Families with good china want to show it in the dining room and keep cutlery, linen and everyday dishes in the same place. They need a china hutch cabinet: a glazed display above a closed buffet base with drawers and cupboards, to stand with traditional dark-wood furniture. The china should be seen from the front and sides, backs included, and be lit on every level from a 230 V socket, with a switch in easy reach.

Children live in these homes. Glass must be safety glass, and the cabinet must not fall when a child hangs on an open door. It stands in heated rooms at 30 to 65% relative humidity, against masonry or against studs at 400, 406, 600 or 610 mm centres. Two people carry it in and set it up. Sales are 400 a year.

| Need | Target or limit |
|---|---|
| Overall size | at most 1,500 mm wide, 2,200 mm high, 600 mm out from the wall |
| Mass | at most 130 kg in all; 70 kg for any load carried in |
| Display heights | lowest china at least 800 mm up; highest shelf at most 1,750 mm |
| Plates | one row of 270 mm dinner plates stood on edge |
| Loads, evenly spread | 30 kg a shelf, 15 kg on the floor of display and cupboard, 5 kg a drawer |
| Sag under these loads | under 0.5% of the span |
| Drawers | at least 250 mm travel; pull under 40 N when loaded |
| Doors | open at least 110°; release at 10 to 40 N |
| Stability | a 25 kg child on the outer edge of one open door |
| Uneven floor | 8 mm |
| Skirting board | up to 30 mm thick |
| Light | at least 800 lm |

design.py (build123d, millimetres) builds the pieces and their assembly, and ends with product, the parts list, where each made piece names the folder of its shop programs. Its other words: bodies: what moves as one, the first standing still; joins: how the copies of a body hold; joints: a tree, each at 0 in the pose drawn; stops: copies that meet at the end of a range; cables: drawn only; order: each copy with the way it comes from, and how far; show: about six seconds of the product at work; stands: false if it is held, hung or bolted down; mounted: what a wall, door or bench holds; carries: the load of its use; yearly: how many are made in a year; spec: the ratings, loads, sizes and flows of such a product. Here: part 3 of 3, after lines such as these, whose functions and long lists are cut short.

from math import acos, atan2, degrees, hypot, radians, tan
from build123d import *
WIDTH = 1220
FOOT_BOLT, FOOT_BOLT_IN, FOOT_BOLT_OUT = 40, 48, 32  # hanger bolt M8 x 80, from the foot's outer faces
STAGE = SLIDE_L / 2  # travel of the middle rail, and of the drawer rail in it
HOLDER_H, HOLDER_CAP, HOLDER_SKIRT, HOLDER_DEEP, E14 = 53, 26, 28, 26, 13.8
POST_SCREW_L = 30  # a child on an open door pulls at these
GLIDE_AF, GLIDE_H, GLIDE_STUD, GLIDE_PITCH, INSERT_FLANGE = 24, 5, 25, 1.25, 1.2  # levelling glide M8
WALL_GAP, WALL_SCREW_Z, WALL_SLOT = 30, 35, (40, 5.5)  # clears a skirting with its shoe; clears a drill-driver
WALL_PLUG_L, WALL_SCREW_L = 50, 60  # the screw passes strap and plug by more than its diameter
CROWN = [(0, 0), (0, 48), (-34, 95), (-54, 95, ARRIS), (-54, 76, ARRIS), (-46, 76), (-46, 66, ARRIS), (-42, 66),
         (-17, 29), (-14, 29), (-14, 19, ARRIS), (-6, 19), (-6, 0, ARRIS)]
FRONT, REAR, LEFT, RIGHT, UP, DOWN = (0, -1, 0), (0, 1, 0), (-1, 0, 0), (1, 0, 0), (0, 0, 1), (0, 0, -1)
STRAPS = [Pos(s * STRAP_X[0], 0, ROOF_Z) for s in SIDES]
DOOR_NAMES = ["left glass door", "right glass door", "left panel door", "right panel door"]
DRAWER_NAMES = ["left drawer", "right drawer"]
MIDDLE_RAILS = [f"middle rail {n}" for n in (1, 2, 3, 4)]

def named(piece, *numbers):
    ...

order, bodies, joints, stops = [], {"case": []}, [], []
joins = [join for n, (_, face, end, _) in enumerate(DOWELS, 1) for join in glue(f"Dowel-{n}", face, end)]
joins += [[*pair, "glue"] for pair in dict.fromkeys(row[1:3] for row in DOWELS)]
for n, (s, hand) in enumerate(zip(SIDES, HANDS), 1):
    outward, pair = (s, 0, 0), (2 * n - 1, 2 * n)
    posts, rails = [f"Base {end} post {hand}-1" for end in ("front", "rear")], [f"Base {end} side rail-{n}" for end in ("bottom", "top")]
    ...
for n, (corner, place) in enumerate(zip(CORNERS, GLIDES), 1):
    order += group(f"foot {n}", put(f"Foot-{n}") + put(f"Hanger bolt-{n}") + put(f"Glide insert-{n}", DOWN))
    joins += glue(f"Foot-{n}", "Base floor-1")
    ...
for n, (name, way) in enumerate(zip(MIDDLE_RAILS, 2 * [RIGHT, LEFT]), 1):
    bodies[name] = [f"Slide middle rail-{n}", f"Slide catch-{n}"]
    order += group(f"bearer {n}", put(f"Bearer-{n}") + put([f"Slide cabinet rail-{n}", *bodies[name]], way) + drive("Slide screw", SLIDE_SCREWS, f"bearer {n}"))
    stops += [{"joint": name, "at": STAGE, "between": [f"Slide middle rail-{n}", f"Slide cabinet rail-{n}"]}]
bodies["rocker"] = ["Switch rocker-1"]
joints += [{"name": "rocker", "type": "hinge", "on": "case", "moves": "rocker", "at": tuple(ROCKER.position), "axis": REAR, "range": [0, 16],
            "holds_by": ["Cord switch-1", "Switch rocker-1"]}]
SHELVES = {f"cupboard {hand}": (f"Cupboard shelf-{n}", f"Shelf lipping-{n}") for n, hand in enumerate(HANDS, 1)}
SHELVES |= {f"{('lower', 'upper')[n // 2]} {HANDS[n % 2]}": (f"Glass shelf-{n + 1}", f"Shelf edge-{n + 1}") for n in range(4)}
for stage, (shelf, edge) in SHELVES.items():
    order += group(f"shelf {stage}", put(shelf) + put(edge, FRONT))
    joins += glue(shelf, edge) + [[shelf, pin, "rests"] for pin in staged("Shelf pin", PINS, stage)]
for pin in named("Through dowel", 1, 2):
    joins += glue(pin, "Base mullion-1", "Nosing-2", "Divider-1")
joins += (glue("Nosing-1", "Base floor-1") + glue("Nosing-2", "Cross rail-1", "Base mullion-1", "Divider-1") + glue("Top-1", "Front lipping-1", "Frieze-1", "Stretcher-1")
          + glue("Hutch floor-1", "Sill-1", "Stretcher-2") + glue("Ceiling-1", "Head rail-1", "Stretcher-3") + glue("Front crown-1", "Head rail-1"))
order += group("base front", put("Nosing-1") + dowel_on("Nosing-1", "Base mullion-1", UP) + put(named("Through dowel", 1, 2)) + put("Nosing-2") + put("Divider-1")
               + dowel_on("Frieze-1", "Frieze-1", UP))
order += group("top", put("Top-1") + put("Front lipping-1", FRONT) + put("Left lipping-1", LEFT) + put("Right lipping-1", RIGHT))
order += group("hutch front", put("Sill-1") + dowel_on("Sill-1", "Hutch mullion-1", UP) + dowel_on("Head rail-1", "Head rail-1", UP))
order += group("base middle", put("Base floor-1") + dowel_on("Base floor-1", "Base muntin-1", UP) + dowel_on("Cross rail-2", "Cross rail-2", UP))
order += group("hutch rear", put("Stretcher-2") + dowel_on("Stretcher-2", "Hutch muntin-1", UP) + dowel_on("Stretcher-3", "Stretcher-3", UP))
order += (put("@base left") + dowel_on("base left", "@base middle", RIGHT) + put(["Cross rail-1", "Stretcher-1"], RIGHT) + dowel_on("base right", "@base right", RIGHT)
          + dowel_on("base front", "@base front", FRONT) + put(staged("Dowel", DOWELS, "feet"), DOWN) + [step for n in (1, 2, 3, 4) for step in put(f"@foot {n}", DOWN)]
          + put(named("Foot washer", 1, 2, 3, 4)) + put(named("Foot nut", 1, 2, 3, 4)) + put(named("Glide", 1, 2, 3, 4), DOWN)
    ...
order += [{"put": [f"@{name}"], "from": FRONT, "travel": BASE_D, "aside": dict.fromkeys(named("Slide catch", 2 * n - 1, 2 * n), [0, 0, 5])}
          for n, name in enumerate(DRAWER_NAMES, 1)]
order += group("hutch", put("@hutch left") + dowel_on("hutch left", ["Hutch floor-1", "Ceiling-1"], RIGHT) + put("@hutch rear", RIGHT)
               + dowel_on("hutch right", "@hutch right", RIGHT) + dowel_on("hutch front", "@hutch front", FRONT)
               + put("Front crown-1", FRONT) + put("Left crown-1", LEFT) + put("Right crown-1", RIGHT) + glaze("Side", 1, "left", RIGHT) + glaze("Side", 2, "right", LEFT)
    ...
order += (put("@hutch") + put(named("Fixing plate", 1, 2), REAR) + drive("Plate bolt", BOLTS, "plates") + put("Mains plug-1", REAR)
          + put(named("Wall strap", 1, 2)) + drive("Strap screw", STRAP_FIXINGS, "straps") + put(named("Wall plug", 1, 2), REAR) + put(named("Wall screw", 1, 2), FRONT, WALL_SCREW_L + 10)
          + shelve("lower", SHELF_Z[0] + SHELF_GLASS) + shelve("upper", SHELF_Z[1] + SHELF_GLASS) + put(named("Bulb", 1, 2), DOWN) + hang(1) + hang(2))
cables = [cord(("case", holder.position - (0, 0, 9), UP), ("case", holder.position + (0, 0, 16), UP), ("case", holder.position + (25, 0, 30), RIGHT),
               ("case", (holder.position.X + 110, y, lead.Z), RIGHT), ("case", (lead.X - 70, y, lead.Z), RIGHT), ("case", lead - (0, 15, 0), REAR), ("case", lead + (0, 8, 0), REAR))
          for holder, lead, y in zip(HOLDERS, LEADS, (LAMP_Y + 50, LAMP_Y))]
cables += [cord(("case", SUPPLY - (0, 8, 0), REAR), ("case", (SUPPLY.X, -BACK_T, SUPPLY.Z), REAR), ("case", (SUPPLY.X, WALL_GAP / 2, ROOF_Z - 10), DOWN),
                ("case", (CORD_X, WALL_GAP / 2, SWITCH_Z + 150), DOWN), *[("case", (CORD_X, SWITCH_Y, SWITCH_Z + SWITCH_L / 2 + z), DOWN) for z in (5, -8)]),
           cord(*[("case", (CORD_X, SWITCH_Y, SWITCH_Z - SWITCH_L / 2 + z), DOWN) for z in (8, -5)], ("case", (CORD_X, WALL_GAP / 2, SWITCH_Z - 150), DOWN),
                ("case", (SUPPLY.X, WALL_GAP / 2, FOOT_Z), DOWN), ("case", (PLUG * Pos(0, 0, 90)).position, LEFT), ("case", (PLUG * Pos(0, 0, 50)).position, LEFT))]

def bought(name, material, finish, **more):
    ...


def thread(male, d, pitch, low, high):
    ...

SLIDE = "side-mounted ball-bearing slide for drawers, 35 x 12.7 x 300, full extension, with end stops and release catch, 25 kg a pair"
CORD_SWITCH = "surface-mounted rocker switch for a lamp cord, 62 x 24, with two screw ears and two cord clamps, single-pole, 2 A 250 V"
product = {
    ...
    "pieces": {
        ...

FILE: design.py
        "Knob washer": bought("large or penny washer ISO7093 M4, 12 x 1, zinc steel", "mild steel", "zinc steel"),
        "Lock washer": bought("spring lock washer M4, DIN 127 B, 4.1 x 7.6 x 0.9", "zinc steel", "zinc steel"),
        "Shelf pin": bought("glass shelf pin 5 x 24, steel, with collar and soft saddle, 15 kg", "mild steel", "nickel", grams=4),
        "Brad": bought("nail 1.2 x 20, lost head 1.8, steel", "mild steel wire", "bright steel"),
        "Staple": bought("staple 80/14, crown 12.8 x leg 14, upholstery", "zinc steel", "zinc steel"),
        "Plate insert": bought("screw-in insert for wood, M6 x 13, flush", "zinc alloy", "zinc", grams=1.8,
                               threads=thread(False, 6, 1, -13, -4) + thread(True, 12, -3.5, -13, 0)),
        "Glide insert": bought("screw-in insert for wood, M8 x 15, flanged", "zinc alloy", "zinc", grams=3.4,
                               threads=thread(False, 8, GLIDE_PITCH, -15, -5) + thread(True, 13, -4, -15, -INSERT_FLANGE)),
        "Plate bolt": bought("furniture connector bolt M6 x 20, 4 mm hex socket, zinc steel", "zinc steel", "zinc steel", threads=thread(True, 6, 1, -20, -2)),
        "Glide": bought("furniture glide M8 x 25, hexagon nylon base 24 x 5, 150 kg", "zinc steel", "black plastic", grams=12, threads=thread(True, 8, GLIDE_PITCH, 0, GLIDE_STUD)),
        "Hanger bolt": bought("hanger bolt M8 x 80, zinc steel", "zinc steel", "zinc steel", grams=19.4,
                              threads=thread(True, 8, 1.25, 0, FOOT_BOLT_OUT) + thread(True, 8, -3.6, -FOOT_BOLT_IN, 0)),
        "Foot washer": bought("large or penny washer ISO7093 M8, 24 x 2, zinc steel", "mild steel", "zinc steel"),
        **{f"Slide {rail} rail": bought(SLIDE, "zinc steel", "zinc steel", grams=grams) for rail, grams in (("cabinet", 111), ("middle", 105), ("drawer", 84))},
        "Slide catch": bought(SLIDE, "pom", "black plastic", grams=1),
        "Slide screw": bought("wood screw 3.5 x 13, low flat head, for drawer slides", "zinc steel", "zinc steel", threads=thread(True, 3.5, -1.6, -13, 0)),
        "Wall plug": bought("universal wall plug 8 x 50, for masonry and plasterboard", "PA6", "grey plastic", grams=2),
        "Lamp holder": bought("lamp holder E14, M10x1 entry, 250 V, 2 A", "pbt, glass-filled", "black plastic", grams=19,
                              threads=thread(False, 10, 1, 0, 10) + thread(True, HOLDER_SKIRT, 2, HOLDER_CAP, HOLDER_H) + thread(False, E14, 2.82, 31, 45)),
        "Holder ring": bought("shade ring E14, 43 x 8, M28x2", "pbt, glass-filled", "black plastic", grams=5, threads=thread(False, HOLDER_SKIRT, 2, 0, 8)),
        "Bulb": bought("golf-ball LED bulb E14, 45 x 80, 4.9 W, 470 lm, 230 V", "pc", "opal white", grams=21, threads=thread(True, E14, 2.82, 6, 19)),
        "Cord grip": bought("threaded cord grip M10 x 1, thread 7 mm, cord 4.5 to 6.8 mm", "pa6", "white plastic", grams=1.9, threads=thread(True, 10, 1, -7, 0)),
        "Junction box": bought("lighting junction box 50 x 30 x 18, 2-pole terminal block, three cord clamps, 250 V 6 A", "pc", "white plastic", grams=20),
        "Cord switch": bought(CORD_SWITCH, "pc", "brown plastic", grams=12),
        "Switch rocker": bought(CORD_SWITCH, "pc", "brown plastic", grams=1.4),
        "Mains plug": bought("moulded mains plug CEE 7/16, 2.5 A 250 V, on 2 m of flat cord 2 x 0.75 mm2", "pvc", "black plastic", grams=88),
        "Hinge screw": {"bought": "WOOD 3.5x16"}, "Hinge post screw": {"bought": f"WOOD 3.5x{POST_SCREW_L}"}, "Strike screw": {"bought": "WOOD 3x12"}, "Foot nut": {"bought": "DIN1587 M8"},
        "Catch screw": {"bought": "TAPPING 2.9x16"}, "Back screw": {"bought": "TAPPING 2.9x16"}, "Junction screw": {"bought": "TAPPING 2.9x16"},
        "Switch screw": {"bought": "TAPPING 2.9x16"}, "Strap screw": {"bought": "TAPPING 4.2x16"}, "Wall screw": {"bought": f"TAPPING 4.8x{WALL_SCREW_L}"},
        "Door knob screw": {"bought": "ISO7045 M4x30"}, "Drawer knob screw": {"bought": "ISO7045 M4x40"},
    },
    "bodies": bodies, "joins": joins, "joints": joints, "stops": stops, "order": order, "cables": cables,
    "stands": False, "mounted": named("Wall plug", 1, 2),  # it stands on its glides, and the wall keeps it from tipping
    "carries": [{"on": [shelf], "newtons": 150} for shelf in (*[shelf for shelf, _ in SHELVES.values()], "Hutch floor-1", "Base floor-1")]
               + [{"on": [bottom], "newtons": 50} for bottom in named("Drawer bottom", 1, 2)],
    "show": [{"move": {"rocker": 16}, "light": True, "seconds": 0.6}, {"move": dict.fromkeys(DOOR_NAMES[:2], 110), "seconds": 1.4},
             {"move": dict.fromkeys(DOOR_NAMES[2:], 110), "seconds": 1.2},
             {"move": dict.fromkeys(DRAWER_NAMES + MIDDLE_RAILS, STAGE), "seconds": 1.2},
             {"move": dict.fromkeys(DOOR_NAMES + DRAWER_NAMES + MIDDLE_RAILS, 0), "seconds": 1.8}],
    "spec": {"size": [WIDTH - 2 * min(c[0] for c in CROWN), None, None], "volts": 230, "watts": 10,
             "loads": [{"on": "Wall strap-1", "newtons": 270, "way": REAR, "at": tuple((STRAPS[0] * Pos(0, WALL_GAP, WALL_SCREW_Z)).position)}]},
}
